We supply laboratories with pipette tips and want an electronic pipette to sell with them. Users fill and empty hundreds of tubes a day, and hand-driven pipettes tire their thumbs. We need a hand-held, battery-powered, single-channel air-cushion pipette for 100 to 1000 µL.

1. Volume set in steps of 1 µL; full volume delivered within 1 %; the last drop expelled.
2. Fits our 1000 µL tip: cylindrical mouth 6.8 mm in a rim 8 mm across, sealing bead 6.38 mm across at 1 mm deep, stop shoulder at 8 mm deep.
3. Tips go on and come off with one hand, without being touched. Neither act needs more than 12 N.
4. Survives heavy hands: 30 N on the tip end, on the tip-eject control, or where the fingers carry it.
5. Works equally in the left or right hand. Controls click at 3 N or less.
6. At most 200 g with its battery, and at most 320 x 45 x 80 mm, to fit our drawers.
7. At least 1,000 full cycles on one charge.
8. Charges at 5 V from a 3.5 x 1.35 mm barrel plug, and in our stand. The stand has two upright sprung pins, 2 mm across and 33.8 mm apart, 4.2 mm in front of the tip's axis, each pressing with 2 N.
9. The outside is wiped with 70 % ethanol or dilute bleach. Whatever surrounds or carries the tip comes off without tools and stands an autoclave at 121 °C.
10. 10,000 a year. This is a middle-priced instrument: cost matters, but accuracy comes first.

## Design

Heights are measured up the axis from the lower end of the tip shaft; "front" is the display side.

**What the brief asks of the drive**

1. **Work per cycle.** A cycle is one lift, one return with a blow-out, and a short move back to zero. Volume comes from piston area times travel, so play in the drive is a volume error. The hand loads are 30 N up the shaft, down the ejector and under the finger.

2. **Bore 9.5 mm, stroke 14.1 mm.** The area is 70.9 mm², and 70.9 x 14.1 = 999 µL. The blow-out is 2 mm more, or 142 µL.
   - An 8 mm bore needs 19.9 mm of stroke, and so, for the same blow-out volume, 1.41 times the motor steps per cycle. By the estimate in decision 4 that leaves about 980 cycles, below the target.
   - A 12 mm bore needs only 8.8 mm, but 0.01 mm of play then costs 1.13 µL instead of 0.71 µL.

3. **A captive linear stepper in line with the piston.** It moves 0.0254 mm a step, or 1.8 µL; eighth steps give 0.23 µL. A geared DC motor would need an encoder and adds gear play. The stepper counts from a hard stop, and both ends of the measured lift are approached upward to take up backlash. Thrust is 22 N at the cell's 3.7 V, against an estimated 6 N of seal drag. The stops lie 0.45 mm beyond each end of the working travel.

4. **Cell 3.7 V, 0.4 Ah.** Two 20 ohm coils take 2 x 3.7² / 20 = 1.37 W. A cycle is 32.2 mm, or 1,268 steps: 2.1 s at 600 steps a second, or 2.9 J. The cell holds 5,330 J. With three quarters of it usable, that gives about 1,380 cycles.

**Keeping the air cushion tight**

5. **PTFE on polished steel.** A bare O-ring on the piston sticks after a rest and then jumps. Here a PTFE sleeve 0.75 mm thick touches the piston, and an O-ring outside presses it inward. The O-ring's 1.5 mm cord sits in a 1.2 mm gap, a squeeze of 20 %.

6. **A spring holds the seal down.** Seal drag tries to lift the ring off its seat on each upward stroke. The spring has 1 mm wire, four active coils and 11.8 mm mean diameter, so about 1.33 N/mm. Pressed 12.1 mm, it gives 16 N against the 6 N of drag. An acetal ring spreads that force over the soft flange.

7. **Dead air is accepted and calibrated out.** Shaft bore, chamber and empty tip hold about 3 mL of air. A 50 mm water column lowers its pressure by 0.5 %, which costs about 15 µL, or 0.2 mm of stroke. The 0.45 mm of spare travel covers this. Warmth is not calibrated out: 1 K more during a lift swells 3 mL by 10 µL, so accuracy is to be tested with a warm motor too.

**A tip end that comes apart by hand**

8. **PVDF shaft, 6.3 mm at its end.** It lands on the tip's shoulder at 8 mm deep. The bead then grips it 7 mm higher, where the taper has reached 6.45 mm: 0.07 mm of press. A PP nut with eight flutes and an M20 x 1 thread clamps the shaft's flange on the collar. With the piston at zero, the spring is fully relaxed before it can push the seal off the piston; whether the ring's own grip then holds it there is to be tested.

9. **A removable sheet-steel ejector arm.** The tip's rim is only 0.6 mm wide, and the end of the sleeve that pushes it should not stand out past it, so the wall is thin. A moulded arm would have to fill a 0.5 mm wall at the end of a 132 mm length. Stainless sheet 0.5 mm thick is curled into the sleeve instead.

10. **Ejector travel 9 mm.** The first 1 mm is free and 8 mm pushes the tip to the shaft's end. The return spring (0.33 N/mm) gives 3.8 N at rest and 6.8 N at the end. With an estimated 4.4 N for the tip's bead, the peak is about 8.6 N. A hard press ends with the button on a lug of the backbone.

**Where everything sits in the hand**

11. **Motor in the grip, cell in the head.** Behind the 20 mm motor the grip has about 3 mm left, while the cell and its tape need 6.25 mm. A cell there would deepen a grip that is already 41 mm deep. Behind the board it fits under a sliding door, about 1 mm clear of it to allow for swelling.

12. **One backbone carries the mechanism.** Collar, motor shelf, ejector lugs and board tray are one moulding in 30 % glass-filled PBT. Piston, seal and shaft are therefore aligned by one piece, and the housing seams do not enter into it.

13. **Controls mirrored about the centre.** Two triggers lie under the thumb, with four keys above them and a hook for a finger behind. Each trigger hangs on a leaf 8 mm wide and 1.15 mm thick. The leaf adds about 0.3 N to the switch's 1.6 N. A ledge stops the trigger 0.2 mm past the click and 0.3 mm before the switch is solid.

14. **Charging.** The jack's nose sits in a hole shared by cover and door, so a side pull on the plug goes into the housing. The stand's pins enter slots under the shoulders and meet nickel-plated brass blades backed by the board's edge.

**Making 10,000 a year**

- Handle, cover, door, triggers and button: injection moulded PC-ABS, with 1.7 mm main housing walls. The handle's mould splits left and right because of the hook; its bore widens upward to release the core.
- Backbone, nut, shaft and seal retainer: injection moulded. The shaft's mould splits at the flange, so no parting line crosses the tip's seat or the seal's counterbore.
- Key mat: compression-moulded silicone, its rim squeezed 0.35 mm between cover and board.
- Window: die-cut polycarbonate.
- Piston: turned, ground and polished 316. Seal ring: turned in one chucking.
- Ejector rod: cut from drawn bar, with turned grooves and a knurled end. Arm and contacts: stamped. Springs: coiled.
- Board: four layers, varnished.
- Bought: motor, cell, display, switches, jack, O-rings, clips, screws and tapes.

**Order of assembly**

1. Screw the motor to the backbone through the collar, then the piston to the motor's shaft.
2. Lay on the soldered board and plug in the motor.
3. Fit window, triggers and key mat to the cover; close it with two board screws.
4. Fit ejector spring, rod, clips and keeper ring; glue on the button.
5. Slide the handle on from below and drive its three screws.
6. Slide spring, retainer, seal ring and O-ring over the piston.
7. Fit shaft, nut and arm.
8. Tape in the cell, plug it in and slide on the door.
9. Leak-test, then calibrate by weighing water.

**Check against the brief**

1. Volume: 999 µL swept and 0.23 µL per eighth step. Accuracy within 1 % is to be tested after calibration, as is whether the motor holds an eighth step without current. Blow-out is provided; its effect on the last drop is to be tested.
2. Tip fit: 0.07 mm of press at the bead by nominal size. Moulding tolerances can use that up, so those of shaft and tip must be set together. Common conical tips do not fit.
3. Forces: one hand presses the shaft into a racked tip, and its thumb ejects it. About 9 N on and 8.6 N off, estimated; to be tested.
4. Heavy hands:
   - Shaft end: met straight up. The rounded end face has 11.9 mm², so 30 N gives 2.5 MPa; PVDF bears about 50. Sideways, 30 N at the end gives 30 x 96 / 69 = 42 MPa just below the barrel, close to what PVDF bears, and the sharp corner there adds to it. The corner must be rounded and the stem thickened, then tested.
   - Hook: about 16 MPa at its root with the load at its far end, where PC-ABS yields at about 50. The 1.7 mm wall that carries the hook is to be worked out and tested.
   - Ejector: the end stop takes a hard press. Against a jammed tip, 26 N acts 19 mm off the rod's axis. Without support from the shaft, that is about 410 MPa at the rod's lower clip groove. The shaft steadies the sleeve after 0.15 to 0.25 mm, so the real stress is lower, but soft 316 yields at about 200 MPa. The rod must be harder or thicker there, and rod and arm worked out with the shaft's support. To be tested; this is the weakest load path.
5. Either hand: met. Clicks at about 1.9 N (triggers) and 2.3 N (keys), estimated; to be tested.
6. Size and mass: met, 291 x 40 x 72 mm and 168 g.
7. Cycles: about 1,380 estimated; to be tested.
8. Charging: jack and blades suit plug and pins by layout; the charging circuit isn't in the model yet. The blade reaches only 0.5 mm beyond each pin's axis, so the stand's pin spacing matters. The pins lift with 4 N against a weight of 1.6 N: the buyer must say how the stand holds the pipette down.
9. Cleaning: shaft, nut and arm come off by hand. Their materials melt well above 121 °C; the PP thread's life and the shaft's size after autoclaving, and the PC-ABS under ethanol and bleach, are to be tested. Gaps round the triggers are open, so the pipette is wiped, never rinsed; the varnish covers spills.
10. Cost: not costed; quotes for moulds and bought parts are needed before release.

design.py (build123d, millimetres) builds the pieces and their assembly, and ends with product, the parts list, where each made piece names the folder of its shop programs. Its other words: bodies: what moves as one, the first standing still; joins: how the copies of a body hold; joints: a tree, each at 0 in the pose drawn; holds_by: the pair that keeps a setting, or hand, or load; stops: copies that meet at the end of a range; followers: pushed along until they touch; springs: their two ends; cables: drawn only; order: each copy with the way it comes from, and how far; show: about six seconds of the product at work; stands: false if it is held, hung or bolted down; comes_out: pulls right out; limbs: a latch, tab or flap that bends as part of its piece; yearly: how many are made in a year; spec: the ratings, loads, sizes and flows of such a product; turn: leaves its place by turning. Part 1 of 2:

FILE: design.py
"""Electronic single-channel pipette, 100 to 1000 µL."""
import functools
import math

from build123d import *

# Heights are y, from the shaft's end up its axis; z points to the display. Round pieces are drawn along their own z.

# Housing. A row is: y, half width at the seam, lean of the sides, front, crown radius, corner radius, rear, fullness of the back
WALL, DRAFT, SEAM, SEAM_GAP = 1.7, 1.5, -1, 0.3
FOOT, NOSE, NECK, DOOR, TOP = 130, 201, 212, 232.5, 291
FACE, CEILING, TOP_R, TOP_CORNER, EDGE_R = 11.5, 9.5, 95, 4, 1
GRIP_ROWS = [(FOOT, 12.3, 11.5, 24.3, 11, 4.5, -12.2, 0.56), (165, 13.3, 11.5, 27, 12, 5, -14.3, 0.55), (NOSE, 13.8, 11.5, 28.4, 12.5, 5.5, -15.6, 0.55)]
NOSE_ROWS = [GRIP_ROWS[-1], (206.5, 13.85, 11.7, 27, 12.5, 5.5, -15.75, 0.55), (NECK, 13.9, 12, 24.4, 12.5, 5.5, -15.9, 0.55)]
NECK_ROW = (13.9, 12, FACE, 320, 0, -15.9, 0.55)
HEAD_ROW = (20, DRAFT, FACE, 320, 0, -18.2, 0.72)
SHOULDER = [(NECK, 0), (213.5, 0), (215, 0.03), (216.4, 0.15), (217.2, 0.36), (217.6, 0.6), (218.4, 0.82), (219.9, 0.96), (221.6, 1), (223.2, 1)]  # y, share of the way from neck to head
BACK = [(228, -18.3, 0.72), (DOOR, -18.4, 0.72), (238, -17.6, 0.73), (244, -16, 0.74), (251, -14.5, 0.74), (260, -13.8, 0.74), (270, -13.5, 0.74), (281, -13.3, 0.73), (287, -13.2, 0.725), (293, -13.1, 0.72)]  # y, rear, fullness
SWEEP_Y, SWEEP_ANGLE, SWEEP_R, NOSE_ANGLE, RIM_R = 206.5, 13.5, 6, 21, 1.3  # the seam turns forward round the nose
FOOT_T = 1.2
HOOK_BLEND = 3
HOOK_ROWS = [(214.5, -9, 15, 19, 4.6), (217.3, -18, 15, 19.6, 4.4), (218.7, -24, 5, 20, 3.8), (218.6, -30.5, -9, 20, 3.6), (216.2, -36.5, -35, 19.6, 3.4),
             (211.6, -40.6, -62, 18.6, 3.2), (206.5, -42.3, -81, 16.4, 3), (203.5, -42.6, -88, 13, 2.6), (202, -42.6, -90, 8, 1.6)]  # y, z, slope, width, thickness

# Face of the head
WINDOW_W, WINDOW_H, WINDOW_Y, WINDOW_BEVEL = 29, 15, 276, 15
FILM_T, FILM_LAP = 1, 1.4
KEY_W, KEY_H, KEY_END, KEY_TOP, KEY_PLAY = 12.2, 5, 3.6, 13.2, 0.25
KEY_X, KEY_YS = 10, (259.8, 251.4)
KEYS = [(s * KEY_X, y) for s in (-1, 1) for y in KEY_YS]
MAT_L, MAT_WALL, MAT_WEB, MAT_TOP, MAT_SQUEEZE, PLUNGER_D = 17.4, 1, 0.5, CEILING - 0.3, 0.35, 3.6
TRIGGER_FROM, TRIGGER_TO, TRIGGER_NOTCH, TRIGGER_GAP = 228.4, 241.8, 7.6, 0.5
TRIGGER_DROP = 0.75  # to its ledge: the switch is then 0.2 past its click and 0.3 short of solid
TRIGGER_Y, LEAF_X, LEAF_W, LEAF_T, LEAF_Z, LEAF_ROOT, ANCHOR_L, PEG_D = 237, 5, 8, 1.15, 8.1, 216.5, 4, 1.5
TRIGGER_UNDER, NUB_GAP, HEEL_GAP, HEELS = CEILING + 0.2, 0.1, 0.4, [(x, TRIGGER_FROM + 1.2) for x in (2.5, 14)]
PEGS = [(LEAF_X + s * 2, LEAF_ROOT - ANCHOR_L / 2) for s in (-1, 1)]
SOCKET_X, SOCKET_Z, SOCKET_W, SOCKET_H = 16.9, 4.2, 2.4, 3.4

# Board and what stands on it
BOARD_TOP, BOARD_T, BOARD_HALF, BOARD_FROM, BOARD_TO = 3.6, 1.2, 17.8, 220.3, 288
BOARD_BACK = BOARD_TOP - BOARD_T
SWITCH_W, SWITCH_BODY, SWITCH_H, SWITCH_BUTTON, SWITCH_CLICK, SWITCH_TRAVEL = 6.2, 2.9, 4.3, 3, 0.3, 0.8
SWITCH_TOP = BOARD_TOP + SWITCH_H
SWITCHES = KEYS + [(s * KEY_X, TRIGGER_Y) for s in (-1, 1)]
TAPE_W, TAPE_L, TAPE_T, TAPE_Y = 28, 8, 1.5, 273
LCD_W, LCD_H, LCD_T, LCD_Y, LCD_Z, LCD_PIN_Y = 32, 20, 2.8, 276, BOARD_TOP + TAPE_T, 265.3
LCD_PINS = [(2 * i - 15, LCD_PIN_Y) for i in range(16)]
JACK_FACE, JACK_AXIS, JACK_NOSE_D, JACK_NOSE_L = 288.8, 3.6, 5.5, 2  # takes a 3.5 x 1.35 barrel plug
JACK_HOLE = JACK_NOSE_D + 0.3  # the housing holds its nose against a side pull on the plug
JACK_PINS = [(0, JACK_FACE - 10.8), (0, JACK_FACE - 5.8)]
CONTACT_T, CONTACT_Y, CONTACT_LEGS = 0.4, 222.2, (7.6, 10)
MOTOR_PLUG, CELL_PLUG, LEAD_WINDOW = (0, 224.4), (-10, 281), (0, 214)  # the cell's plug stands free when the door is off
CELL_W, CELL_L, CELL_T, CELL_Y, CELL_PLAY, CELL_LEAD_X, PAD_T = 20, 37, 6, 236.5, 0.5, -6, 0.25

# Screws for plastics, 2.2
SCREW_D, PILOT_D, CLEAR_D, BOSS_D, RECESS_D = 2.2, 1.85, 2.4, 4.6, 4.8
SCREW_Y, SCREW_X, PILOT_END = 225.5, 14.5, CEILING + 0.4
LOWER_SCREWS = [(s * SCREW_X, SCREW_Y) for s in (-1, 1)]
UPPER_SCREWS = [(s * 14.9, 244.4) for s in (-1, 1)]
PAD_HALF, SIDE_PAD, SIDE_SEAT, MID_PAD, MID_SEAT = 3.6, -8.6, -10, -14.4, -15.9

# Backbone and door
RIB = 1.6
COLLAR_D, COLLAR_PITCH, COLLAR_BORE, COLLAR_END, BASE = 20, 1, 16.3, 122.5, 135
SPRING_SEAT, PISTON_HOLE = BASE - RIB, 10.6
SPINE_Z, SPINE_HALF, SPINE_TOP, SHELF_T = 12.2, 7.6, 208, 2.4
TRAY_BACK, TRAY_T, TRAY_HALF, TRAY_TOP = -4, 1.5, 17.9, 276  # the tray's edges guide the door
PROPS = [(s * 13.5, 272) for s in (-1, 1)]
CELL_BACK, BAY_WALL, BAY_DEPTH = TRAY_BACK - PAD_T - CELL_T, 1.3, 6  # the door stays 1 clear of the cell, which swells, and a knock lands on the bay's walls
LIP_FROM, LIP_X, LIP_T, DETENT = 250, 16, 1.2, 0.5

# Drive
MOTOR_D, MOTOR_L, MOTOR_Y, MOTOR_NOSE_D, MOTOR_SCREW_X, MOTOR_ROOM = 20, 19, 165, 7, 6, 7.8
PISTON_D, PISTON_L, PISTON_Y, PISTON_THREAD, PISTON_TAP = 9.5, 40, 102.5, 3, 7
HEX_AF, HEX_DEPTH, HEX_DRILL_DEPTH = 2.55, 2.5, 3.5  # a 2.5 key tightens the piston from its wet end
STROKE, BLOW_OUT, OVERRUN = 14.1, 2, 0.45  # 9.5 across x 14.1 = 1000 µL; each stop lies OVERRUN beyond
LOWEST, HIGHEST = -BLOW_OUT - OVERRUN, STROKE + OVERRUN
PISTON_TOP, SHOULDER_AF, SHOULDER_T = PISTON_Y + PISTON_L, 5.5, 2
MOTOR_NOSE = PISTON_TOP + SHOULDER_T + HIGHEST
SEAL_Y, SEAL_D, SEAL_H, SEAL_FLANGE, CORD, GLAND_D = 119.5, 11, 3.2, 1, 1.5, 13.4
SEAL_FLANGE_D = GLAND_D - 0.6  # seal and retainer float on the O-ring, and follow the piston
RETAINER_Y, RETAINER_T = SEAL_Y + SEAL_H, 1.8
PISTON_SPRING = dict(wire=1, outer=SEAL_FLANGE_D, active_coils=4, free_length=21, fitted_length=round(SPRING_SEAT - RETAINER_Y - RETAINER_T, 2))  # seated in the collar: 16 N on the seal all through the stroke

TIP_RIM, TIP_MOUTH, TIP_BEAD, TIP_BEAD_DEPTH, TIP_SEAT, TIP_GAP = 8, 6.8, 6.38, 1, 8, 1

# Tip shaft and nut
END_D = 6.3  # lands on the tip's shoulder; the shaft is then 6.45 across in the bead, 0.07 of press
STEP_Y, STEP_DS, STEM_D, BARREL_Y, BARREL_D = 41, (7.2, 8.2), 9.3, 97, 16
FLANGE_D, FLANGE_T, SHAFT_TOP, CHAMBER_D, CHAMBER_Y, BORE_DS = 18.6, 3.5, 128, 10.2, 99.4, (3.6, 5.6)
SPIGOT_D = COLLAR_BORE - 0.1  # centres the shaft
NUT_D, NUT_END_D, NUT_Y, NUT_TOP, FLUTES, FLUTE_R = 24, 17.6, 112, 129.4, 8, 3.5
NUT_THREAD_END = COLLAR_END - COLLAR_PITCH
FLUTE_FROM, FLUTE_TO = (9.6, 114.6), (12, 127.3)

# Ejector
ROD_D, ROD_Z, ARM_END = 3, 19, TIP_SEAT + TIP_GAP
EJECT = ARM_END  # the sleeve goes to the shaft's very end
BUTTON_BACK, BUTTON_FRONT, BUTTON_HALVES, BUTTON_TOPS, BUTTON_WALL = 12.5, 24.4, (9.1, 6.7), (218.6, 215.6, 213.8), 1.4
BUTTON_Y, BUTTON_BOSS, ROD_FROM, ROD_TO, KNURL_L, GLUE_LINE = 198.5, 205, 131.5, 213.5, 8, 0.1
LUG_T, LUG_W, LUG_BORE, LOWER_LUG, UPPER_LUG = 2.5, 7, ROD_D + 0.25, 150.5, BUTTON_Y - EJECT - 2.5
CLIP_GROOVE, CLIP_T, CLIP_D = 2.3, 0.6, 6  # DIN 6799
KEEPER_D, KEEPER_CORD, KEEPER_GROOVE, KEEPER_W, KEEPER_Y = 1.6, 1, 1.7, 1.3, 134.5
ARM_T, ARM_TOP, ARM_OFF = 0.5, 141, 22
CLIP_YS = (ARM_TOP, UPPER_LUG - CLIP_T)
EJECTOR_SPRING = dict(wire=0.5, outer=4.6, active_coils=24, free_length=45, fitted_length=round(CLIP_YS[1] - LOWER_LUG - LUG_T, 2))
SOCKET_R, SLEEVE_R, CLOSED = ROD_D / 2 + 0.05 + ARM_T, TIP_MOUTH / 2 + ARM_T, 178
SOCKET_FORM = [(ARM_TOP, 0.4), (ARM_TOP - 1, 0), (KEEPER_Y + 0.35, 0), (KEEPER_Y - 0.15, 0.25), (KEEPER_Y - 1, 0.25), (KEEPER_Y - 1.5, 0), (FOOT, 0)]  # y, rise: a flared mouth, and a bead that the keeper ring snaps into
ARM_ROWS = [  # runs of: y, crown's z, outer radius, half of the angle that the sheet wraps
    [(ARM_TOP, ROD_Z + SOCKET_R, SOCKET_R, CLOSED), (130, ROD_Z + SOCKET_R, SOCKET_R, CLOSED)],
    [(130, ROD_Z + SOCKET_R, SOCKET_R, CLOSED), (128, 21.05, 2.2, 165), (126, 20.85, 2.35, 140), (123, 20.2, 2.55, 112), (118, 18.5, 3.2, 82), (108, 14.8, 5.2, 57), (98, 10.9, 6.8, 50),
     (93, 8.9, 6.7, 50), (89, 7.3, 6.3, 53), (86, 6.3, 6, 55), (83, 5.8, 5.8, 56), (80, 5.7, 5.8, 56)],
    [(80, 5.7, 5.8, 56), (47, 5.1, 5.4, 60)],
    [(47, 5.1, 5.4, 60), (24, 4.3, 4.3, 76)],
    [(24, 4.3, 4.3, 76), (21.5, 4.2, 4.2, 92), (19.5, 4.15, 4.15, 118), (18, 4.1, 4.1, CLOSED)],
    [(18, 4.1, 4.1, CLOSED), (ARM_END, SLEEVE_R, SLEEVE_R, CLOSED)]]

UP = (Align.CENTER, Align.CENTER, Align.MIN)
SIDE = Plane((0, 0, 0), x_dir=(0, 1, 0), z_dir=(1, 0, 0))  # sketches of (y, z)


def across(y):
    """The plane of (x, z) at height y; it looks toward the tip."""
    return Plane.XZ.offset(-y)


def block(x0, x1, y0, y1, z0, z1):
    return Solid.make_box(x1 - x0, y1 - y0, z1 - z0, Plane((x0, y0, z0)))


def posts(places, d, z0, z1, taper=0.0):
    """Round posts or holes from z0, where they are d across, to z1."""
    with BuildPart() as part:
        with BuildSketch(Plane.XY.offset(z0)):
            with Locations(*places):
                Circle(d / 2)
        extrude(amount=abs(z1 - z0), dir=(0, 0, z1 - z0), taper=taper)
    return part.part


def turned(*outline):
    """A round piece about z, from its (radius, z) outline."""
    with BuildPart() as part:
        with BuildSketch(Plane.XZ):
            Polygon(*outline, align=None)
        revolve(axis=Axis.Z)
    return part.part


def section(y, side, lean, front, crown, corner, rear, full, wall=0.0):
    """The housing's outline at one height: a full back, leaning sides and a crowned front."""
    side, front, crown, rear, corner = side - wall, front - wall, crown - wall, rear + wall, corner and corner - wall
    foot, centre, up = Vector(side, SEAM), Vector(0, front - crown), Vector(0, 1).rotate(Axis.Z, lean)
    start = foot - up.rotate(Axis.Z, -90) * corner - centre
    run = math.sqrt(start.dot(up) ** 2 - start.dot(start) + (crown - corner) ** 2) - start.dot(up)
    edge = centre + (start + up * run) * (crown / (crown - corner))
    with BuildSketch(across(y)) as sketch:
        with BuildLine():
            Bezier((0, rear), (side * full, rear), foot - up * full * (SEAM - rear), foot)
            Line(foot, foot + up * run)
            if corner:
                TangentArc(foot + up * run, edge, tangent=up)
            mirror(about=Plane.YZ)
            ThreePointArc(edge, (0, front), (-edge.X, edge.Y))
        make_face()
    return sketch.sketch


def above_nose():
    """What the sloping rim round the ejector button takes off the grip."""
    heel = Vector(NECK, FACE)
    with BuildPart() as room:
        with BuildSketch(SIDE):
            Polygon(heel, (NECK + 1, FACE + 0.5), (NECK + 1, 50), heel + Vector(0, 40).rotate(Axis.Z, NOSE_ANGLE), align=None)
        extrude(amount=50, both=True)
    return room.part


def nose(wall):
    with BuildPart() as part:
        loft([section(*row, wall) for row in NOSE_ROWS])
        if not wall:
            add(above_nose(), mode=Mode.SUBTRACT)
            fillet([e for e in part.faces().filter_by(GeomType.PLANE).sort_by(Axis.Y)[1].edges() if e.center().Z > FACE + 1], RIM_R)
    return part.part


@functools.cache
def housing(wall=0.0):
    """Grip, shoulders and head as one solid; with a wall, the room inside it."""
    shoulder = [(y + wall * min((y - NECK) / 4, 1), *(a + (b - a) * share for a, b in zip(NECK_ROW, HEAD_ROW))) for y, share in SHOULDER]
    head = [(y, *HEAD_ROW[:5], rear, full) for y, rear, full in BACK]
    with BuildPart() as body:
        loft([section(*row[:3], FACE + wall / 2, *row[4:], wall) for row in shoulder + head], ruled=wall > 0)
        with Locations((0, TOP - TOP_R, SEAM)):
            Sphere(TOP_R - wall, mode=Mode.INTERSECT)
        fillet([e for e in body.faces().sort_by(Axis.Y)[-1].edges() if e.center().Z < CEILING], TOP_CORNER - wall)
        if wall:
            add(block(-30, 30, NECK, TOP, FACE + (CEILING - FACE) * wall / WALL, 30), mode=Mode.SUBTRACT)
        else:
            fillet([e for e in body.edges() if e.bounding_box().min.Z > FACE - 1 and (e.bounding_box().size.Y > 0.01 or e.center().Y > WINDOW_Y)], EDGE_R)
        add(nose(wall))
        loft([section(y - wall * (y == FOOT), *row, wall) for y, *row in GRIP_ROWS])
    return body.part


@functools.cache
def shell():
    return housing() - housing(WALL)


def before_seam(lower=0.0):
    """All that lies on the front cover's side of the seam."""
    knee = Vector(SWEEP_Y - lower, SEAM)
    nose = knee + Vector(0, 50).rotate(Axis.Z, SWEEP_ANGLE)
    with BuildPart() as room:
        with BuildSketch(SIDE) as sketch:
            Polygon(nose, knee, (TOP + 40, knee.Y), (TOP + 40, nose.Y), align=None)
            fillet(sketch.vertices().sort_by_distance(knee)[0], SWEEP_R)
        extrude(amount=50, both=True)
    return room.part


def hook():
    sections = []
    for y, z, slope, width, thick in HOOK_ROWS:
        way = Vector(0, 0, -1).rotate(Axis.X, slope)
        with BuildSketch(Plane((0, y, z), x_dir=(1, 0, 0), z_dir=way)) as sketch:
            with BuildLine():
                for s in (-1, 1):
                    Bezier((0, s * thick / 2), (0.1 * width, s * thick / 2), (width / 2, s * thick / 2), (width / 2, s * thick / 3), (width / 2, 0))
                mirror(about=Plane.YZ)
            make_face()
        sections.append(sketch.sketch)
    return loft(sections, mode=Mode.PRIVATE)


def screw_holes():
    """The three recessed holes in the handle's back."""
    with BuildPart() as holes:
        for places, seat in ((LOWER_SCREWS, SIDE_SEAT), ([(0, SCREW_Y)], MID_SEAT)):
            add(posts(places, RECESS_D, seat, -25, taper=-0.75))
            add(posts(places, CLEAR_D, seat, seat + 2))
    return holes.part


@functools.cache
def make_handle():
    with BuildPart() as pads:  # the screws' seats, and a flange that centres the collar
        with BuildSketch(across(FOOT + FOOT_T)):
            with Locations((0, 0.35 * COLLAR_D)):
                Rectangle(30, 30, align=(Align.CENTER, Align.MAX))
            Circle(COLLAR_D / 2 + 0.1, mode=Mode.SUBTRACT)
        extrude(amount=FOOT_T)
        add(block(-PAD_HALF, PAD_HALF, NECK, SCREW_Y + PAD_HALF, -20, MID_PAD))
        with BuildSketch(Plane.XY.offset(SIDE_PAD)):
            with Locations((SCREW_X - PAD_HALF, SCREW_Y)):
                Rectangle(10, 2 * PAD_HALF, align=(Align.MIN, Align.CENTER))
            mirror(about=Plane.YZ)
        extrude(amount=-12, taper=-0.75)
        add(housing(WALL / 2), mode=Mode.INTERSECT)
    with BuildPart() as handle:
        add(housing())
        add(hook())
        fillet(handle.edges(Select.NEW), HOOK_BLEND)
        add(housing(WALL), mode=Mode.SUBTRACT)
        add(before_seam(SEAM_GAP), mode=Mode.SUBTRACT)
        add(block(-30, 30, DOOR, TOP + 1, -30, 30), mode=Mode.SUBTRACT)
        add(pads.part)
        add(screw_holes(), mode=Mode.SUBTRACT)
    return handle.part


def key_outline(more=0.0):
    with BuildSketch() as outline:
        with BuildLine():
            for s in (-1, 1):
                ThreePointArc((-KEY_W / 2 - more, s * (KEY_END / 2 + more)), (0, s * (KEY_H / 2 + more)), (KEY_W / 2 + more, s * (KEY_END / 2 + more)))
                Line((s * (KEY_W / 2 + more), -KEY_END / 2 - more), (s * (KEY_W / 2 + more), KEY_END / 2 + more))
        make_face()
        fillet(outline.vertices(), 1 + more)
    return outline.sketch


def jack_hole():
    return Solid.make_cylinder(JACK_HOLE / 2, 6, across(TOP + 1).shift_origin((0, TOP + 1, BOARD_BACK - JACK_AXIS)))


def socket_holes():
    with BuildPart() as holes:
        with BuildSketch(across(CONTACT_Y - CONTACT_T)):
            with Locations((-SOCKET_X, SOCKET_Z), (SOCKET_X, SOCKET_Z)):
                SlotOverall(SOCKET_H, SOCKET_W, rotation=90)
        extrude(amount=8, taper=-0.75)
    return holes.part


@functools.cache
def make_front_cover():
    with BuildPart() as cover:
        add(shell())
        add(before_seam(), mode=Mode.INTERSECT)
        with BuildSketch(Plane.XY.offset(CEILING)):
            with Locations((0, WINDOW_Y)):
                RectangleRounded(WINDOW_W, WINDOW_H, 0.4)
        extrude(amount=3, taper=-WINDOW_BEVEL, mode=Mode.SUBTRACT)
        with BuildSketch(Plane.XY.offset(CEILING)):
            with Locations(*KEYS):
                add(key_outline(KEY_PLAY))
        extrude(amount=3, mode=Mode.SUBTRACT)
        add(block(-30, 30, TRIGGER_FROM, TRIGGER_TO, TRIGGER_NOTCH, 30), mode=Mode.SUBTRACT)
        add(block(-12, 12, TRIGGER_TO, TRIGGER_TO + 1.2, TRIGGER_NOTCH, CEILING))  # a ledge stops the triggers' free ends
        add(block(-12, 12, TRIGGER_TO - 1.5, TRIGGER_TO, TRIGGER_NOTCH, TRIGGER_UNDER - TRIGGER_DROP))
        add(posts(LOWER_SCREWS + UPPER_SCREWS, BOSS_D + 0.1, CEILING, BOARD_TOP, taper=0.75))
        add(posts(LOWER_SCREWS + UPPER_SCREWS, PILOT_D, BOARD_TOP, PILOT_END, taper=0.6), mode=Mode.SUBTRACT)
        add(posts([(s * x, y) for s in (-1, 1) for x, y in PEGS], PEG_D, CEILING, LEAF_Z))  # locate the triggers
        add([block(s * 17.6 - 1.2, s * 17.6 + 1.2, PROPS[0][1] - 0.5, PROPS[0][1] + 0.5, BOARD_TOP, CEILING) for s in (-1, 1)])  # bear on the board
        add(socket_holes(), mode=Mode.SUBTRACT)
        add(jack_hole(), mode=Mode.SUBTRACT)
    return cover.part


@functools.cache
def make_battery_door():
    edge = SEAM - 0.1
    with BuildPart() as catches:  # lips slide before the backbone's tray, and two bumps click past its posts
        x, y = UPPER_SCREWS[1]
        with BuildSketch(Plane.XY.offset(edge)):
            Polygon((LIP_X, TOP), (LIP_X, LIP_FROM + 1), (LIP_X + 1, LIP_FROM), (22, LIP_FROM), (22, TOP), align=None)
            with Locations((x + BOSS_D / 2 - DETENT + 2, y - 1.7)):
                Circle(2)
            mirror(about=Plane.YZ)
        extrude(amount=-LIP_T)
        add(housing(WALL / 2), mode=Mode.INTERSECT)
    with BuildPart() as door:
        add(shell())
        add(block(-30, 30, DOOR + 0.2, TOP + 1, -30, edge), mode=Mode.INTERSECT)
        add(catches.part)
        add(jack_hole(), mode=Mode.SUBTRACT)
        with BuildSketch(Plane.XY.offset(BACK[6][1] + 0.4)):  # thumb ribs
            with Locations((0, 268)):
                with GridLocations(0, 2.5, 1, 4):
                    SlotOverall(10, 1.2)
        extrude(amount=-1, taper=5)
    return door.part


@functools.cache
def make_right_trigger():
    y0, y1, under = TRIGGER_FROM + 0.9, TRIGGER_TO - TRIGGER_GAP, TRIGGER_UNDER
    with BuildPart() as trigger:
        add(block(TRIGGER_GAP / 2, 21, y0, y1, TRIGGER_NOTCH + TRIGGER_DROP, 20))
        add(block(0, HEAD_ROW[0] - WALL, y0, y1, 0, under), mode=Mode.SUBTRACT)
        add(housing(), mode=Mode.INTERSECT)
        add(block(0.6, 16.2, TRIGGER_FROM + 0.3, y0 + 1.2, LEAF_Z, under + 0.2))
        add(block(LEAF_X - LEAF_W / 2, LEAF_X + LEAF_W / 2, LEAF_ROOT, y0, LEAF_Z, LEAF_Z + LEAF_T))  # leaf hinge
        add(block(LEAF_X - LEAF_W / 2, LEAF_X + LEAF_W / 2, LEAF_ROOT - ANCHOR_L, LEAF_ROOT, LEAF_Z, CEILING))  # welded pad, without its energy director
        add(posts(PEGS, PEG_D + 0.1, LEAF_Z, CEILING), mode=Mode.SUBTRACT)
        add(block(KEY_X - 1.6, KEY_X + 1.6, TRIGGER_Y - 0.5, TRIGGER_Y + 0.5, SWITCH_TOP + NUB_GAP, under))  # presses the switch
        add(posts(HEELS, 1.6, LEAF_Z, BOARD_TOP + HEEL_GAP, taper=1))  # land on the board before a hard press harms the leaf
    return trigger.part


def make_left_trigger():
    return make_right_trigger().mirror(Plane.YZ)


def make_key_mat():
    """The four keys stand on one web, whose rim is squeezed between cover and board and seals their holes."""
    middle = sum(KEY_YS) / 2
    with BuildPart() as mat:
        with BuildSketch(Plane.XY.offset(BOARD_TOP)):
            with Locations((0, middle)):
                RectangleRounded(2 * BOARD_HALF, MAT_L, 2 * MAT_WALL)
                RectangleRounded(2 * (BOARD_HALF - MAT_WALL), MAT_L - 2 * MAT_WALL, MAT_WALL, mode=Mode.SUBTRACT)
        extrude(amount=CEILING + MAT_SQUEEZE - BOARD_TOP)
        fillet(mat.faces().sort_by(Axis.Z)[-1].edges(), 0.35)
        with BuildSketch(Plane.XY.offset(MAT_TOP)):
            with Locations((0, middle)):
                RectangleRounded(2 * BOARD_HALF - MAT_WALL, MAT_L - MAT_WALL, 1.5 * MAT_WALL)
        extrude(amount=-MAT_WEB)
        add(block(-MAT_WALL / 2, MAT_WALL / 2, middle - MAT_L / 2, middle + MAT_L / 2, BOARD_TOP, MAT_TOP))
        add(posts(KEYS, PLUNGER_D, MAT_TOP, SWITCH_TOP + NUB_GAP))
        with BuildSketch(Plane.XY.offset(MAT_TOP)):
            with Locations(*KEYS):
                add(key_outline())
        extrude(amount=KEY_TOP - MAT_TOP)
        fillet(mat.faces().group_by(Axis.Z)[-1].edges(), 0.6)
    return mat.part


def make_window():
    with BuildPart() as window:
        with BuildSketch():
            RectangleRounded(WINDOW_W + 2 * FILM_LAP, WINDOW_H + 2 * FILM_LAP, 1)
        extrude(amount=FILM_T)
    return window.part


def collar_bore():
    """It takes the shaft's spigot and ends in a seat for the spring; a slot lets the motor's screws through."""
    bore, seat, hole = COLLAR_BORE / 2, PISTON_SPRING["outer"] / 2 + 0.2, PISTON_HOLE / 2
    with BuildPart() as room:
        with Locations(Rot(-90, 0, 0)):
            add(turned((0, COLLAR_END), (bore, COLLAR_END), (bore - 0.1, SPRING_SEAT - 1), (seat + 0.2, SPRING_SEAT - 1), (seat, SPRING_SEAT), (hole, SPRING_SEAT), (hole, BASE), (0, BASE)))
        with BuildSketch(across(BASE)):
            SlotOverall(COLLAR_BORE - 0.24, 4.3)
        extrude(amount=RIB + 1)
    return room.part


@functools.cache
def make_backbone():
    half, tray_front = COLLAR_D / 2, TRAY_BACK + TRAY_T
    with BuildPart() as shelves:  # one carries the motor, one steps back to the tray, two lugs guide the rod
        with BuildSketch(SIDE):
            Polygon((MOTOR_Y - 0.35, -3), (MOTOR_Y - 0.2, SPINE_Z), (MOTOR_Y - SHELF_T - 0.12, SPINE_Z), (MOTOR_Y - SHELF_T + 0.03, -3), align=None)
            Polygon((SPINE_TOP + 0.3, TRAY_BACK), (SPINE_TOP, SPINE_Z), (SPINE_TOP - 2.2, SPINE_Z), (SPINE_TOP - 1.9, TRAY_BACK), align=None)
            for y in (LOWER_LUG, UPPER_LUG):
                Polygon((y - 0.03, SPINE_Z), (y + LUG_T, SPINE_Z), (y + LUG_T - 0.1, ROD_Z + LUG_W / 2), (y + 0.07, ROD_Z + LUG_W / 2), align=None)
        extrude(amount=half, both=True)
        with BuildSketch(across(TRAY_TOP)):
            Polygon((0.1 - half, TRAY_BACK), (half - 0.1, TRAY_BACK), (half, 0), (SPINE_HALF, SPINE_Z), (-SPINE_HALF, SPINE_Z), (-half, 0), align=None)
            Polygon((-SPINE_HALF + 1, SPINE_Z), (SPINE_HALF - 1, SPINE_Z), (LUG_W / 2, ROD_Z), (-LUG_W / 2, ROD_Z), align=None)
            with Locations((0, ROD_Z)):
                Circle(LUG_W / 2)
                Circle(LUG_BORE / 2, mode=Mode.SUBTRACT)
        extrude(amount=TRAY_TOP, mode=Mode.INTERSECT)
    with BuildPart() as collar:  # M20 x 1
        with BuildSketch(across(BASE)):
            Circle(half)
        extrude(amount=BASE - COLLAR_END)
        split(bisect_by=Plane((0, BASE - 0.15, 0), z_dir=Vector(0, 1, 0).rotate(Axis.X, -0.6)), keep=Keep.BOTTOM)
    with BuildPart() as gusset:
        with BuildSketch(Plane.XY.offset(tray_front)):
            with Locations((6.5, SPINE_TOP + 5)):
                Rectangle(1.3, 12)
        extrude(amount=9, taper=0.75)
        split(bisect_by=Plane((0, SPINE_TOP + 11, tray_front), z_dir=(0, 3, 4)), keep=Keep.BOTTOM)
    with BuildPart() as backbone:
        with BuildSketch(across(SPINE_TOP)):  # channel
            Polygon((-half, 0), (half, 0), (SPINE_HALF, SPINE_Z), (-SPINE_HALF, SPINE_Z), align=None)
        extrude(amount=SPINE_TOP - SPRING_SEAT)
        with BuildSketch(across(SPINE_TOP)):
            Polygon((RIB - half, 0), (half - RIB, 0), (SPINE_HALF - 1.3, SPINE_Z - RIB), (1.3 - SPINE_HALF, SPINE_Z - RIB), align=None)
        extrude(amount=SPINE_TOP - BASE, mode=Mode.SUBTRACT)
        with BuildSketch(SIDE):  # room for the motor
            Polygon((MOTOR_Y, 0), (MOTOR_Y + MOTOR_L + 1, 0), (MOTOR_Y + MOTOR_L + 0.5, MOTOR_ROOM), (MOTOR_Y, MOTOR_ROOM), align=None)
        extrude(amount=half, both=True, mode=Mode.SUBTRACT)
        with BuildSketch(Plane.XY.offset(SPINE_Z)):  # two ribs make up for it
            with Locations((0, (LOWER_LUG + UPPER_LUG + LUG_T) / 2)):
                with GridLocations(8.2, 0, 2, 1):
                    Rectangle(RIB, UPPER_LUG - LOWER_LUG)
        extrude(amount=3.6, taper=0.75)
        add(shelves.part)
        add([block(s * x - 0.45, s * x + 0.45, MOTOR_Y - 1, MOTOR_Y, -3, front) for s in (-1, 1) for x, front in ((4.3, SPINE_Z - 1), (7.7, MOTOR_ROOM))])  # the motor's level lands
        with BuildSketch(across(MOTOR_Y)):
            Circle(MOTOR_NOSE_D / 2 + 0.05)
            Polygon((-MOTOR_NOSE_D / 2 - 0.05, 0), (-MOTOR_NOSE_D / 2 - 0.2, -4), (MOTOR_NOSE_D / 2 + 0.2, -4), (MOTOR_NOSE_D / 2 + 0.05, 0), align=None)
            with Locations((-MOTOR_SCREW_X, 0), (MOTOR_SCREW_X, 0)):
                Circle(1.1)
        extrude(amount=SHELF_T + 0.2, mode=Mode.SUBTRACT)
        add(collar.part)
        add(collar_bore(), mode=Mode.SUBTRACT)
        with BuildSketch(Plane.XY.offset(TRAY_BACK)):  # tray
            Polygon((0, SPINE_TOP), (half - 0.1, SPINE_TOP), (half - 0.1, 217), (TRAY_HALF, 224), (TRAY_HALF, TRAY_TOP - 1), (TRAY_HALF - 1, TRAY_TOP), (0, TRAY_TOP), align=None)
            mirror(about=Plane.YZ)
            with Locations(LEAD_WINDOW):
                RectangleRounded(8, 5, 1.5, mode=Mode.SUBTRACT)
        extrude(amount=TRAY_T)
        add([gusset.part, gusset.part.mirror(Plane.YZ)])
        with BuildSketch(Plane.XY.offset(TRAY_BACK)):  # the cell's bay, with a gap for its leads
            with Locations((0, CELL_Y + CELL_L / 2)):
                RectangleRounded(CELL_W + 2 * (CELL_PLAY + BAY_WALL), CELL_L + 2 * (CELL_PLAY + BAY_WALL), CELL_PLAY + BAY_WALL)
                RectangleRounded(CELL_W + 2 * CELL_PLAY, CELL_L + 2 * CELL_PLAY, CELL_PLAY, mode=Mode.SUBTRACT)
            with Locations((CELL_LEAD_X, CELL_Y + CELL_L)):
                Rectangle(7, 5, mode=Mode.SUBTRACT)
        extrude(amount=-BAY_DEPTH, taper=0.75)
        add(posts(LOWER_SCREWS + UPPER_SCREWS, BOSS_D, tray_front, BOARD_BACK, taper=0.75))
        add(posts(PROPS, 2.2, tray_front, BOARD_BACK, taper=1))
        add(posts(LOWER_SCREWS, BOSS_D + 0.1, TRAY_BACK, SIDE_PAD, taper=0.75))
        add(posts([(0, SCREW_Y)], BOSS_D + 0.3, TRAY_BACK, MID_PAD, taper=0.75))
        add(posts(LOWER_SCREWS + UPPER_SCREWS, CLEAR_D, SIDE_PAD, BOARD_BACK), mode=Mode.SUBTRACT)
        add(posts([(0, SCREW_Y)], 0.9 * SCREW_D, MID_PAD, tray_front, taper=0.6), mode=Mode.SUBTRACT)
    return backbone.part


BOARD_OUTLINE = [(12, BOARD_FROM), (12.5, CONTACT_Y + 0.1), (BOARD_HALF, CONTACT_Y + 0.1), (BOARD_HALF, 284.5), (14.5, 286.5), (5, BOARD_TO)]  # right half; its step backs the contact
CONTACT_PINS = [(s * x, CONTACT_Y - CONTACT_T / 2) for s in (-1, 1) for x in CONTACT_LEGS]
LCD_HOLE, JACK_HOLE_D, CONTACT_HOLE = 0.9, 1.8, 1.1
BOARD_HOLES = [(LOWER_SCREWS + UPPER_SCREWS, CLEAR_D), (LCD_PINS, LCD_HOLE), (JACK_PINS, JACK_HOLE_D), (CONTACT_PINS, CONTACT_HOLE)]


def make_board():
    """z = 0 is its back."""
    with BuildPart() as board:
        with BuildSketch():
            Polygon(*BOARD_OUTLINE, *[(-x, y) for x, y in BOARD_OUTLINE[::-1]], align=None)
            for places, d in BOARD_HOLES:
                with Locations(*places):
                    Circle(d / 2, mode=Mode.SUBTRACT)
        extrude(amount=BOARD_T)
    return board.part


LEG_W, LEG_L = 0.8, 2
CONTACT_OUTLINE = [(CONTACT_LEGS[0] - 1.2, 0), *[(x + s * LEG_W / 2, z) for x in CONTACT_LEGS for s, z in ((-1, 0), (-1, -LEG_L), (1, -LEG_L), (1, 0))],
                   (14, 0), (14, -1.4), (17.4, -1.4), (17.4, 2.8), (CONTACT_LEGS[0] - 1.2, 2.8)]


def make_contact():
    """A flat blade that stands on the board behind a shoulder hole."""
    with BuildPart() as contact:
        with BuildSketch():
            Polygon(*CONTACT_OUTLINE, align=None)
        extrude(amount=CONTACT_T)
    return contact.part


def make_tip_shaft():
    seat = COLLAR_END - FLANGE_T
    with BuildPart() as shaft:
        add(turned((BORE_DS[0] / 2, 0), (END_D / 2, 0), (STEP_DS[0] / 2, STEP_Y), (STEP_DS[1] / 2, STEP_Y + 1.5), (STEM_D / 2, BARREL_Y - 1), (BARREL_D / 2 - 0.2, BARREL_Y),
                   (BARREL_D / 2 + 0.05, seat), (FLANGE_D / 2, seat), (FLANGE_D / 2, COLLAR_END), (SPIGOT_D / 2, COLLAR_END), (SPIGOT_D / 2 - 0.055, SHAFT_TOP),
                   (GLAND_D / 2 + 0.4, SHAFT_TOP), (GLAND_D / 2 + 0.07, SHAFT_TOP - 1.2), (GLAND_D / 2, SEAL_Y), (CHAMBER_D / 2 + 0.1, SEAL_Y), (CHAMBER_D / 2 - 0.1, CHAMBER_Y),
                   (BORE_DS[1] / 2, CHAMBER_Y - 1)))
        fillet(shaft.faces().sort_by(Axis.Z)[0].outer_wire().edges(), 0.5)  # leads into the tip
    return shaft.part


def make_coupling_nut():
    seat, lip, bore = COLLAR_END - FLANGE_T, BARREL_D / 2 + 0.2, FLANGE_D / 2 + 0.2
    with BuildPart() as nut:
        with BuildSketch(Plane.XZ):
            with BuildLine():
                Spline((NUT_END_D / 2, NUT_Y), (10.7, 117.6), (11.7, 123), (NUT_D / 2, NUT_TOP))
                Polyline((NUT_D / 2, NUT_TOP), (COLLAR_D / 2, NUT_TOP), (COLLAR_D / 2, NUT_THREAD_END), (bore, NUT_THREAD_END - 0.5), (bore, seat), (lip, seat), (lip + 0.1, NUT_Y), (NUT_END_D / 2, NUT_Y))
            make_face()
        revolve(axis=Axis.Z)
        low, high = (Vector(r, 0, z) for r, z in (FLUTE_FROM, FLUTE_TO))
        way = (high - low).normalized()
        flute = Solid.make_cylinder(FLUTE_R, 24, Plane(low - way * 5 + way.rotate(Axis.Y, 90) * FLUTE_R, x_dir=way.rotate(Axis.Y, 90), z_dir=way))
        with PolarLocations(0, FLUTES):
            add(flute, mode=Mode.SUBTRACT)
    return nut.part


PISTON_LEAD, TAP_DRILL, TAP_DRILL_DEPTH = 1, 2.5, 9.5


def make_piston():
    """z = 0 is its wet end."""
    r, floor, point = PISTON_D / 2, PISTON_L - TAP_DRILL_DEPTH, TAP_DRILL / 2 / math.tan(math.radians(59))
    with BuildPart() as piston:
        add(turned((0, HEX_DRILL_DEPTH + point), (TAP_DRILL / 2, HEX_DRILL_DEPTH), (TAP_DRILL / 2, 0), (r - 0.4, 0), (r, PISTON_LEAD), (r, PISTON_L - 0.3), (r - 0.3, PISTON_L),
                   (PISTON_THREAD / 2, PISTON_L), (PISTON_THREAD / 2, PISTON_L - PISTON_TAP), (TAP_DRILL / 2, PISTON_L - PISTON_TAP), (TAP_DRILL / 2, floor), (0, floor - point)))
        with BuildSketch():
            RegularPolygon(HEX_AF / 2, 6, major_radius=False)
        extrude(amount=HEX_DEPTH, mode=Mode.SUBTRACT)
    return piston.part


def make_seal_ring():
    """The O-ring presses its sleeve on the piston."""
    return turned((PISTON_D / 2, 0), (SEAL_D / 2, 0), (SEAL_D / 2, SEAL_H - SEAL_FLANGE), (SEAL_FLANGE_D / 2, SEAL_H - SEAL_FLANGE), (SEAL_FLANGE_D / 2, SEAL_H), (PISTON_D / 2, SEAL_H))


def ring(outer, bore, length):
    return turned((bore / 2, 0), (outer / 2, 0), (outer / 2, length), (bore / 2, length))


def make_seal_retainer():
    """Spreads the spring's force over the seal's soft flange."""
    return ring(SEAL_FLANGE_D, CHAMBER_D, RETAINER_T)


def make_piston_spring():
    return ring(PISTON_SPRING["outer"], PISTON_SPRING["outer"] - 2 * PISTON_SPRING["wire"], PISTON_SPRING["fitted_length"])


def make_ejector_spring():
    return ring(EJECTOR_SPRING["outer"], EJECTOR_SPRING["outer"] - 2 * EJECTOR_SPRING["wire"], EJECTOR_SPRING["fitted_length"])


ROD_L, ROD_CHAMFER = ROD_TO - ROD_FROM, 0.4
ROD_GROOVES = [(KEEPER_GROOVE, KEEPER_Y - ROD_FROM - KEEPER_W / 2, KEEPER_W), *[(CLIP_GROOVE, y - ROD_FROM, CLIP_T + 0.05) for y in CLIP_YS]]  # diameter, start, width


def make_ejector_rod():
    """Knurled to key the button's epoxy, and drawn smooth there."""
    with BuildPart() as rod:
        Cylinder(ROD_D / 2, ROD_L, align=UP)
        chamfer(rod.edges().filter_by(GeomType.CIRCLE), ROD_CHAMFER)
        for d, start, width in ROD_GROOVES:
            with Locations((0, 0, start)):
                add(ring(ROD_D + 1, d, width), mode=Mode.SUBTRACT)
    return rod.part


def button_body(wall=0.0):
    """The button fills the nose and has a dished top; with a wall, the room inside it."""
    with BuildPart() as body:
        with BuildSketch(across(BUTTON_Y).reverse()) as outline:
            with BuildLine():
                back, front, corner = -BUTTON_BACK - wall, wall - BUTTON_FRONT, BUTTON_HALVES[1] - wall
                crown = ThreePointArc((-corner, front + 2.3 - wall / 3), (0, front), (corner, front + 2.3 - wall / 3))
                Polyline(crown @ 1, (BUTTON_HALVES[0] - 1.2 * wall, back), (1.2 * wall - BUTTON_HALVES[0], back), crown @ 0)
            make_face()
            fillet(outline.vertices().group_by(Axis.Y)[0], 3 - wall)
            fillet(outline.vertices().group_by(Axis.Y)[-1], 2.2 - wall)
        extrude(amount=BUTTON_TOPS[0] + 1 - BUTTON_Y, taper=0.7)
        with BuildSketch(SIDE):
            with BuildLine():
                dish = ThreePointArc(*[(y - wall * 1.1, z) for y, z in zip(BUTTON_TOPS, (BUTTON_BACK - 0.5, ROD_Z, BUTTON_FRONT + 0.5))])
                Polyline(dish @ 1, (DOOR, BUTTON_FRONT + 0.5), (DOOR, BUTTON_BACK - 0.5), dish @ 0)
            make_face()
        extrude(amount=15, both=True, mode=Mode.SUBTRACT)
        if not wall:
            fillet(body.faces().sort_by(Axis.Y)[-1].edges(), 1.2)
    return body.part


def make_ejector_button():
    with BuildPart() as boss:  # the rod slips in and bears on its floor
        bore = ROD_D / 2 + GLUE_LINE
        with Locations(Location((0, 0, ROD_Z), (-90, 0, 0))):
            add(turned((bore, BUTTON_BOSS), (2.7, BUTTON_BOSS), (2.9, BUTTON_TOPS[0]), (0, BUTTON_TOPS[0]), (0, ROD_TO), (bore, ROD_TO)))
        add(button_body(BUTTON_WALL / 2), mode=Mode.INTERSECT)
    with BuildPart() as button:
        add(button_body())
        add(button_body(BUTTON_WALL), mode=Mode.SUBTRACT)
        add(boss.part)
    return button.part


def inner_wrap(r, wrap):
    """Where the channel is open, its edges are trimmed level."""
    return math.degrees(math.acos(r * math.cos(math.radians(wrap)) / (r - ARM_T))) if wrap < 90 else wrap


def arm_section(y, crown, r, wrap):
    with BuildSketch(across(y)) as sketch:
        with BuildLine():
            outer, inner = (CenterArc((0, crown - r), radius, 90 - half, 2 * half) for radius, half in ((r, wrap), (r - ARM_T, inner_wrap(r, wrap))))
            for end in (0, 1):
                Line(outer @ end, inner @ end)
        make_face()
    return sketch.sketch


@functools.cache
def make_ejector_arm():
    """A cranked channel, curled into a socket for the rod and a sleeve round the shaft."""
    with BuildPart() as arm:
        loft([arm_section(y, ROD_Z + SOCKET_R + rise, SOCKET_R + rise, CLOSED) for y, rise in SOCKET_FORM], ruled=True)
        for run in ARM_ROWS[1:]:
            loft([arm_section(*row) for row in run])
    return arm.part


# Bought parts
def make_motor():
    """z = 0 is its mounting face."""
    with BuildPart() as motor:
        add(turned((2.05, MOTOR_NOSE - MOTOR_Y), (MOTOR_NOSE_D / 2, MOTOR_NOSE - MOTOR_Y), (MOTOR_NOSE_D / 2, 0), (MOTOR_D / 2, 0), (MOTOR_D / 2, MOTOR_L - 0.5), (MOTOR_D / 2 - 0.5, MOTOR_L), (2.05, MOTOR_L)))
        add(posts([(-MOTOR_SCREW_X, 0), (MOTOR_SCREW_X, 0)], 2, 0, 4.5), mode=Mode.SUBTRACT)
        add(block(1.65, 3, -1.5, 1.5, MOTOR_NOSE - MOTOR_Y, 0))  # keeps the shaft from turning
    return motor.part


def make_motor_shaft():
    """z = 0 is the hexagon shoulder behind its M3 end."""
    stop = MOTOR_Y + MOTOR_L - LOWEST - PISTON_TOP
    with BuildPart() as shaft:
        add(turned((0, -6), (PISTON_THREAD / 2, -6), (PISTON_THREAD / 2, 0), (2, 0), (2, stop), (3, stop), (3, stop + 2), (0, stop + 2)))
        add(block(1.6, 3, -2, 2, 0, stop), mode=Mode.SUBTRACT)
        with BuildSketch():
            RegularPolygon(SHOULDER_AF / 2, 6, major_radius=False)
        extrude(amount=SHOULDER_T)
    return shaft.part


def make_switch():
    with BuildPart() as body:
        Box(SWITCH_W, SWITCH_W, SWITCH_BODY, align=UP)
        with GridLocations(SWITCH_W, 4, 2, 2):
            Box(0.8, 0.7, 0.3, align=UP)
        with Locations((0, 0, SWITCH_BODY - 0.8 - SWITCH_TRAVEL)):
            Cylinder(SWITCH_BUTTON / 2 + 0.04, 2, align=UP, mode=Mode.SUBTRACT)
    return body.part


def make_switch_button():
    with BuildPart() as button:
        with Locations((0, 0, SWITCH_BODY - 0.8)):
            Cylinder(SWITCH_BUTTON / 2, SWITCH_H - SWITCH_BODY + 0.8, align=UP)
    return button.part


def make_display():
    with BuildPart() as glass:
        Box(LCD_W, LCD_H, LCD_T, align=UP)
        add(block(-LCD_W, LCD_W, -LCD_H, 2 - LCD_H / 2, 1.3, LCD_T), mode=Mode.SUBTRACT)
    return glass.part


def make_display_pin():
    edge, leg, tip = -LCD_H / 2, LCD_PIN_Y - LCD_Y, BOARD_BACK - 0.8 - LCD_Z
    with BuildPart() as pin:
        with BuildSketch(SIDE):
            Polygon((edge + 1.9, 1.3), (edge + 1.9, 1.6), (leg - 0.15, 1.6), (leg - 0.15, tip), (leg + 0.15, tip), (leg + 0.15, -0.3), (edge + 1.9, -0.3), (edge + 1.9, 0), (edge, 0), (edge, 1.3), align=None)
        extrude(amount=0.35, both=True)
    return pin.part


def make_jack():
    """It hangs on the board's back, z = 0, and opens up the y axis."""
    with BuildPart() as jack:
        add(block(-3.2, 3.2, JACK_FACE - 11.5, JACK_FACE, -6.5, 0))
        with BuildSketch(across(JACK_FACE + JACK_NOSE_L)):
            with Locations((0, -JACK_AXIS)):
                Circle(JACK_NOSE_D / 2)
        extrude(amount=JACK_NOSE_L)
        with BuildSketch(across(JACK_FACE + JACK_NOSE_L)):
            with Locations((0, -JACK_AXIS)):
                Circle(3.9 / 2)
                Circle(1.3 / 2, mode=Mode.SUBTRACT)
        extrude(amount=8.5, mode=Mode.SUBTRACT)
        add([block(x - 0.8, x + 0.8, y - 0.15, y + 0.15, 0, 2.2) for x, y in JACK_PINS])
    return jack.part


def make_cell():
    with BuildPart() as cell:
        Box(CELL_W, CELL_L, CELL_T, align=UP)
        fillet(cell.edges().filter_by(Axis.Y), 0.3 * CELL_T)
    return cell.part


def make_pad(width, length, thickness):
    with BuildPart() as pad:
        Box(width, length, thickness, align=UP)
    return pad.part

def make_screw(d, length, head_d, head_h, point):
    with BuildPart() as screw:
        add(turned((0, -length), (d / 2 - point / 2, -length), (d / 2, point - length), (d / 2, 0), (head_d / 2, 0), (head_d / 2, head_h / 2), (head_d / 3, head_h), (0, head_h)))
        with Locations((0, 0, head_h)):
            Box(d, 0.5, 2, mode=Mode.SUBTRACT)
            Box(0.5, d, 2, mode=Mode.SUBTRACT)
    return screw.part


def make_o_ring(bore, cord):
    with BuildPart() as o_ring:
        Torus((bore + cord) / 2, cord / 2)
    return o_ring.part


def make_clip():
    with BuildPart() as clip:
        with BuildSketch():
            Circle(CLIP_D / 2)
            Circle(CLIP_GROOVE / 2, mode=Mode.SUBTRACT)
            Polygon((0, 0), (4, -2.4), (4, 2.4), align=None, mode=Mode.SUBTRACT)
        extrude(amount=CLIP_T)
    return clip.part


TILT = 11.3
POSE = Pos(0, 0, 3.2) * Rot(TILT, 0, 0)


def on_axis(y, z=0.0, x=0.0):
    """The place of a round piece whose own z runs up the pipette."""
    return POSE * Pos(x, y, z) * Rot(-90, 0, 0)


def at(x, y, z):
    return [round(v, 3) for v in (POSE * Pos(x, y, z)).position]


def way(x, y, z):
    return [round(v, 6) for v in Vector(x, y, z).rotate(Axis.X, TILT)]


if __name__ == "__main__":
    switch, switch_button, contact, clip = make_switch(), make_switch_button(), make_contact(), make_clip()
    long_screw, board_screw, short_screw = (make_screw(SCREW_D, length, 4.2, 1.8, 1.8) for length in (19, 13, 9.5))
    motor_screw, display_pin = make_screw(2, 5, 4, 1.6, 0.3), make_display_pin()
    from_back = Rot(180, 0, 0)
    assembly = Compound(children=[
        POSE * make_handle(),  # Handle-1
        POSE * make_front_cover(),  # Front cover-1
        POSE * make_battery_door(),  # Battery door-1
        POSE * make_backbone(),  # Backbone-1
        POSE * make_left_trigger(),  # Left trigger-1
        POSE * make_right_trigger(),  # Right trigger-1
        POSE * Pos(0, WINDOW_Y, CEILING - FILM_T) * make_window(),  # Window-1
        POSE * make_key_mat(),  # Key mat-1
        POSE * Pos(0, 0, BOARD_BACK) * make_board(),  # Board-1
        *[POSE * Pos(x, y, BOARD_TOP) * switch for x, y in SWITCHES],  # Switch
        *[POSE * Pos(x, y, BOARD_TOP) * switch_button for x, y in SWITCHES],  # Switch button
        POSE * Pos(0, TAPE_Y, BOARD_TOP) * make_pad(TAPE_W, TAPE_L, TAPE_T),  # Display tape-1
        POSE * Pos(0, LCD_Y, LCD_Z) * make_display(),  # Display-1
        *[POSE * Pos(x, LCD_Y, LCD_Z) * display_pin for x, _ in LCD_PINS],  # Display pin
        POSE * Pos(0, 0, BOARD_BACK) * make_jack(),  # Jack-1
        POSE * Pos(0, CONTACT_Y, BOARD_TOP) * Rot(90, 0, 0) * contact,  # Charging contact-1
        POSE * Pos(0, CONTACT_Y - CONTACT_T, BOARD_TOP) * Rot(90, 180, 0) * contact,  # Charging contact-2
        POSE * Pos(0, CELL_Y + CELL_L / 2, TRAY_BACK - PAD_T) * make_pad(CELL_W - 5, CELL_L - 9, PAD_T),  # Foam pad-1
        POSE * Pos(0, CELL_Y + CELL_L / 2, CELL_BACK) * make_cell(),  # Cell-1
        *[POSE * Pos(x, y, SIDE_SEAT) * from_back * long_screw for x, y in LOWER_SCREWS],  # Housing screw
        *[POSE * Pos(x, y, TRAY_BACK) * from_back * board_screw for x, y in UPPER_SCREWS],  # Board screw
        POSE * Pos(0, SCREW_Y, MID_SEAT) * from_back * short_screw,  # Backbone screw-1
        on_axis(MOTOR_Y) * make_motor(),  # Motor-1
        on_axis(PISTON_TOP) * make_motor_shaft(),  # Motor shaft-1
        *[on_axis(MOTOR_Y - SHELF_T, x=s * MOTOR_SCREW_X) * from_back * motor_screw for s in (-1, 1)],  # Motor screw
        on_axis(PISTON_Y) * make_piston(),  # Piston-1
        on_axis(RETAINER_Y + RETAINER_T) * make_piston_spring(),  # Piston spring-1
        on_axis(RETAINER_Y) * make_seal_retainer(),  # Seal retainer-1
        on_axis(SEAL_Y) * make_seal_ring(),  # Seal ring-1
        on_axis(SEAL_Y + (SEAL_H - SEAL_FLANGE) / 2) * make_o_ring(SEAL_D, CORD),  # O-ring-1
        on_axis(0) * make_tip_shaft(),  # Tip shaft-1
        on_axis(0) * make_coupling_nut(),  # Coupling nut-1
        POSE * make_ejector_button(),  # Ejector button-1
        on_axis(ROD_FROM, ROD_Z) * make_ejector_rod(),  # Ejector rod-1
        on_axis(LOWER_LUG + LUG_T, ROD_Z) * make_ejector_spring(),  # Ejector spring-1
        *[on_axis(y, ROD_Z) * clip for y in CLIP_YS],  # Clip
        on_axis(KEEPER_Y, ROD_Z) * make_o_ring(KEEPER_D, KEEPER_CORD),  # Keeper ring-1
        POSE * make_ejector_arm(),  # Ejector arm-1
    ])

GREY = "#c9c8c2 plastic"
MOTOR = "captive linear stepper actuator 20 x 19, 5 V 20 ohm, 0.0254 a step, 30 N, stroke 17, self-locking, M3 end with locking patch"
SWITCH = "sealed long-life tactile switch 6.2 x 6.2 x 4.3, surface mount, 1.6 N, soft actuator with overtravel, 1,000,000 presses"
DISPLAY = "segment LCD glass 4 digits and 16 signs, 16 pins at 2, 32 x 20"  # made to order: signs for the modes, the next step, the speed and the cell
TIP = f"maker's own 1000 µL tip: cylindrical mouth {TIP_MOUTH} in a rim of {TIP_RIM}, bead {TIP_BEAD} at {TIP_BEAD_DEPTH} deep, shoulder at {TIP_SEAT} deep"
TIP_GRIP = round(TIP_SEAT - TIP_BEAD_DEPTH - (TIP_BEAD - END_D) * STEP_Y / (STEP_DS[0] - END_D), 1)  # the way over which the bead presses
UPWARD, DOWNWARD, FRONT, BEHIND = way(0, 1, 0), way(0, -1, 0), way(0, 0, 1), way(0, 0, -1)
KEY_NAMES = ["mode key", "reset key", "up key", "down key"]
TRIGGERS = [("left trigger", "Left trigger-1", -1), ("right trigger", "Right trigger-1", 1)]  # limb, copy, side
HINGE_Y = (LEAF_ROOT + TRIGGER_FROM) / 2
TRIGGER_SWING = round(math.degrees(TRIGGER_DROP / (TRIGGER_TO - TRIGGER_GAP - HINGE_Y)), 2)
TRIGGER_CLICK = round(math.degrees((NUB_GAP + SWITCH_CLICK) / (TRIGGER_Y + 0.5 - HINGE_Y)), 2)
KEY_CLICK, KEY_SWING = (round(math.degrees((NUB_GAP + way_in) / (KEY_X + SWITCH_BUTTON / 2)), 2) for way_in in (SWITCH_CLICK, SWITCH_TRAVEL))
CONTROLS = KEY_NAMES + [name for name, *_ in TRIGGERS]


def made(folder, material, finish, **more):
    return {"folder": folder, "material": material, "finish": finish, **more}


def thread(male, d, pitch, start, end):
    return {"male": male, "d": d, "pitch": pitch, "from": list(start), "to": list(end)}


def put(names, source, travel):
    return {"put": names, "from": source, "travel": travel}


def copies(name, count):
    return [f"{name}-{i + 1}" for i in range(count)]


def lead(colour, *points):
    """A wire through (place, heading) pairs."""
    return {"d": 0.8, "finish": f"{colour} plastic", "through": [["housing", at(*place), heading] for place, heading in points]}


def act(name, grip, place, by, curve, source="worked", **move):
    ends, hold = {"from": curve[0][0], "to": curve[-1][0]}, {"hold": "Handle-1"} if "joint" in move else {}
    return {"act": name, **move, **ends, "grip": grip, "at": at(*place), **hold, "by": by, "curve": curve, "source": source}


DISPLAY_PINS = copies("Display pin", len(LCD_PINS))
COLLAR_THREAD = thread(True, COLLAR_D, COLLAR_PITCH, (0, COLLAR_END, 0), (0, FOOT, 0))
NUT_THREAD = thread(False, COLLAR_D, COLLAR_PITCH, (0, 0, NUT_THREAD_END), (0, 0, NUT_TOP))
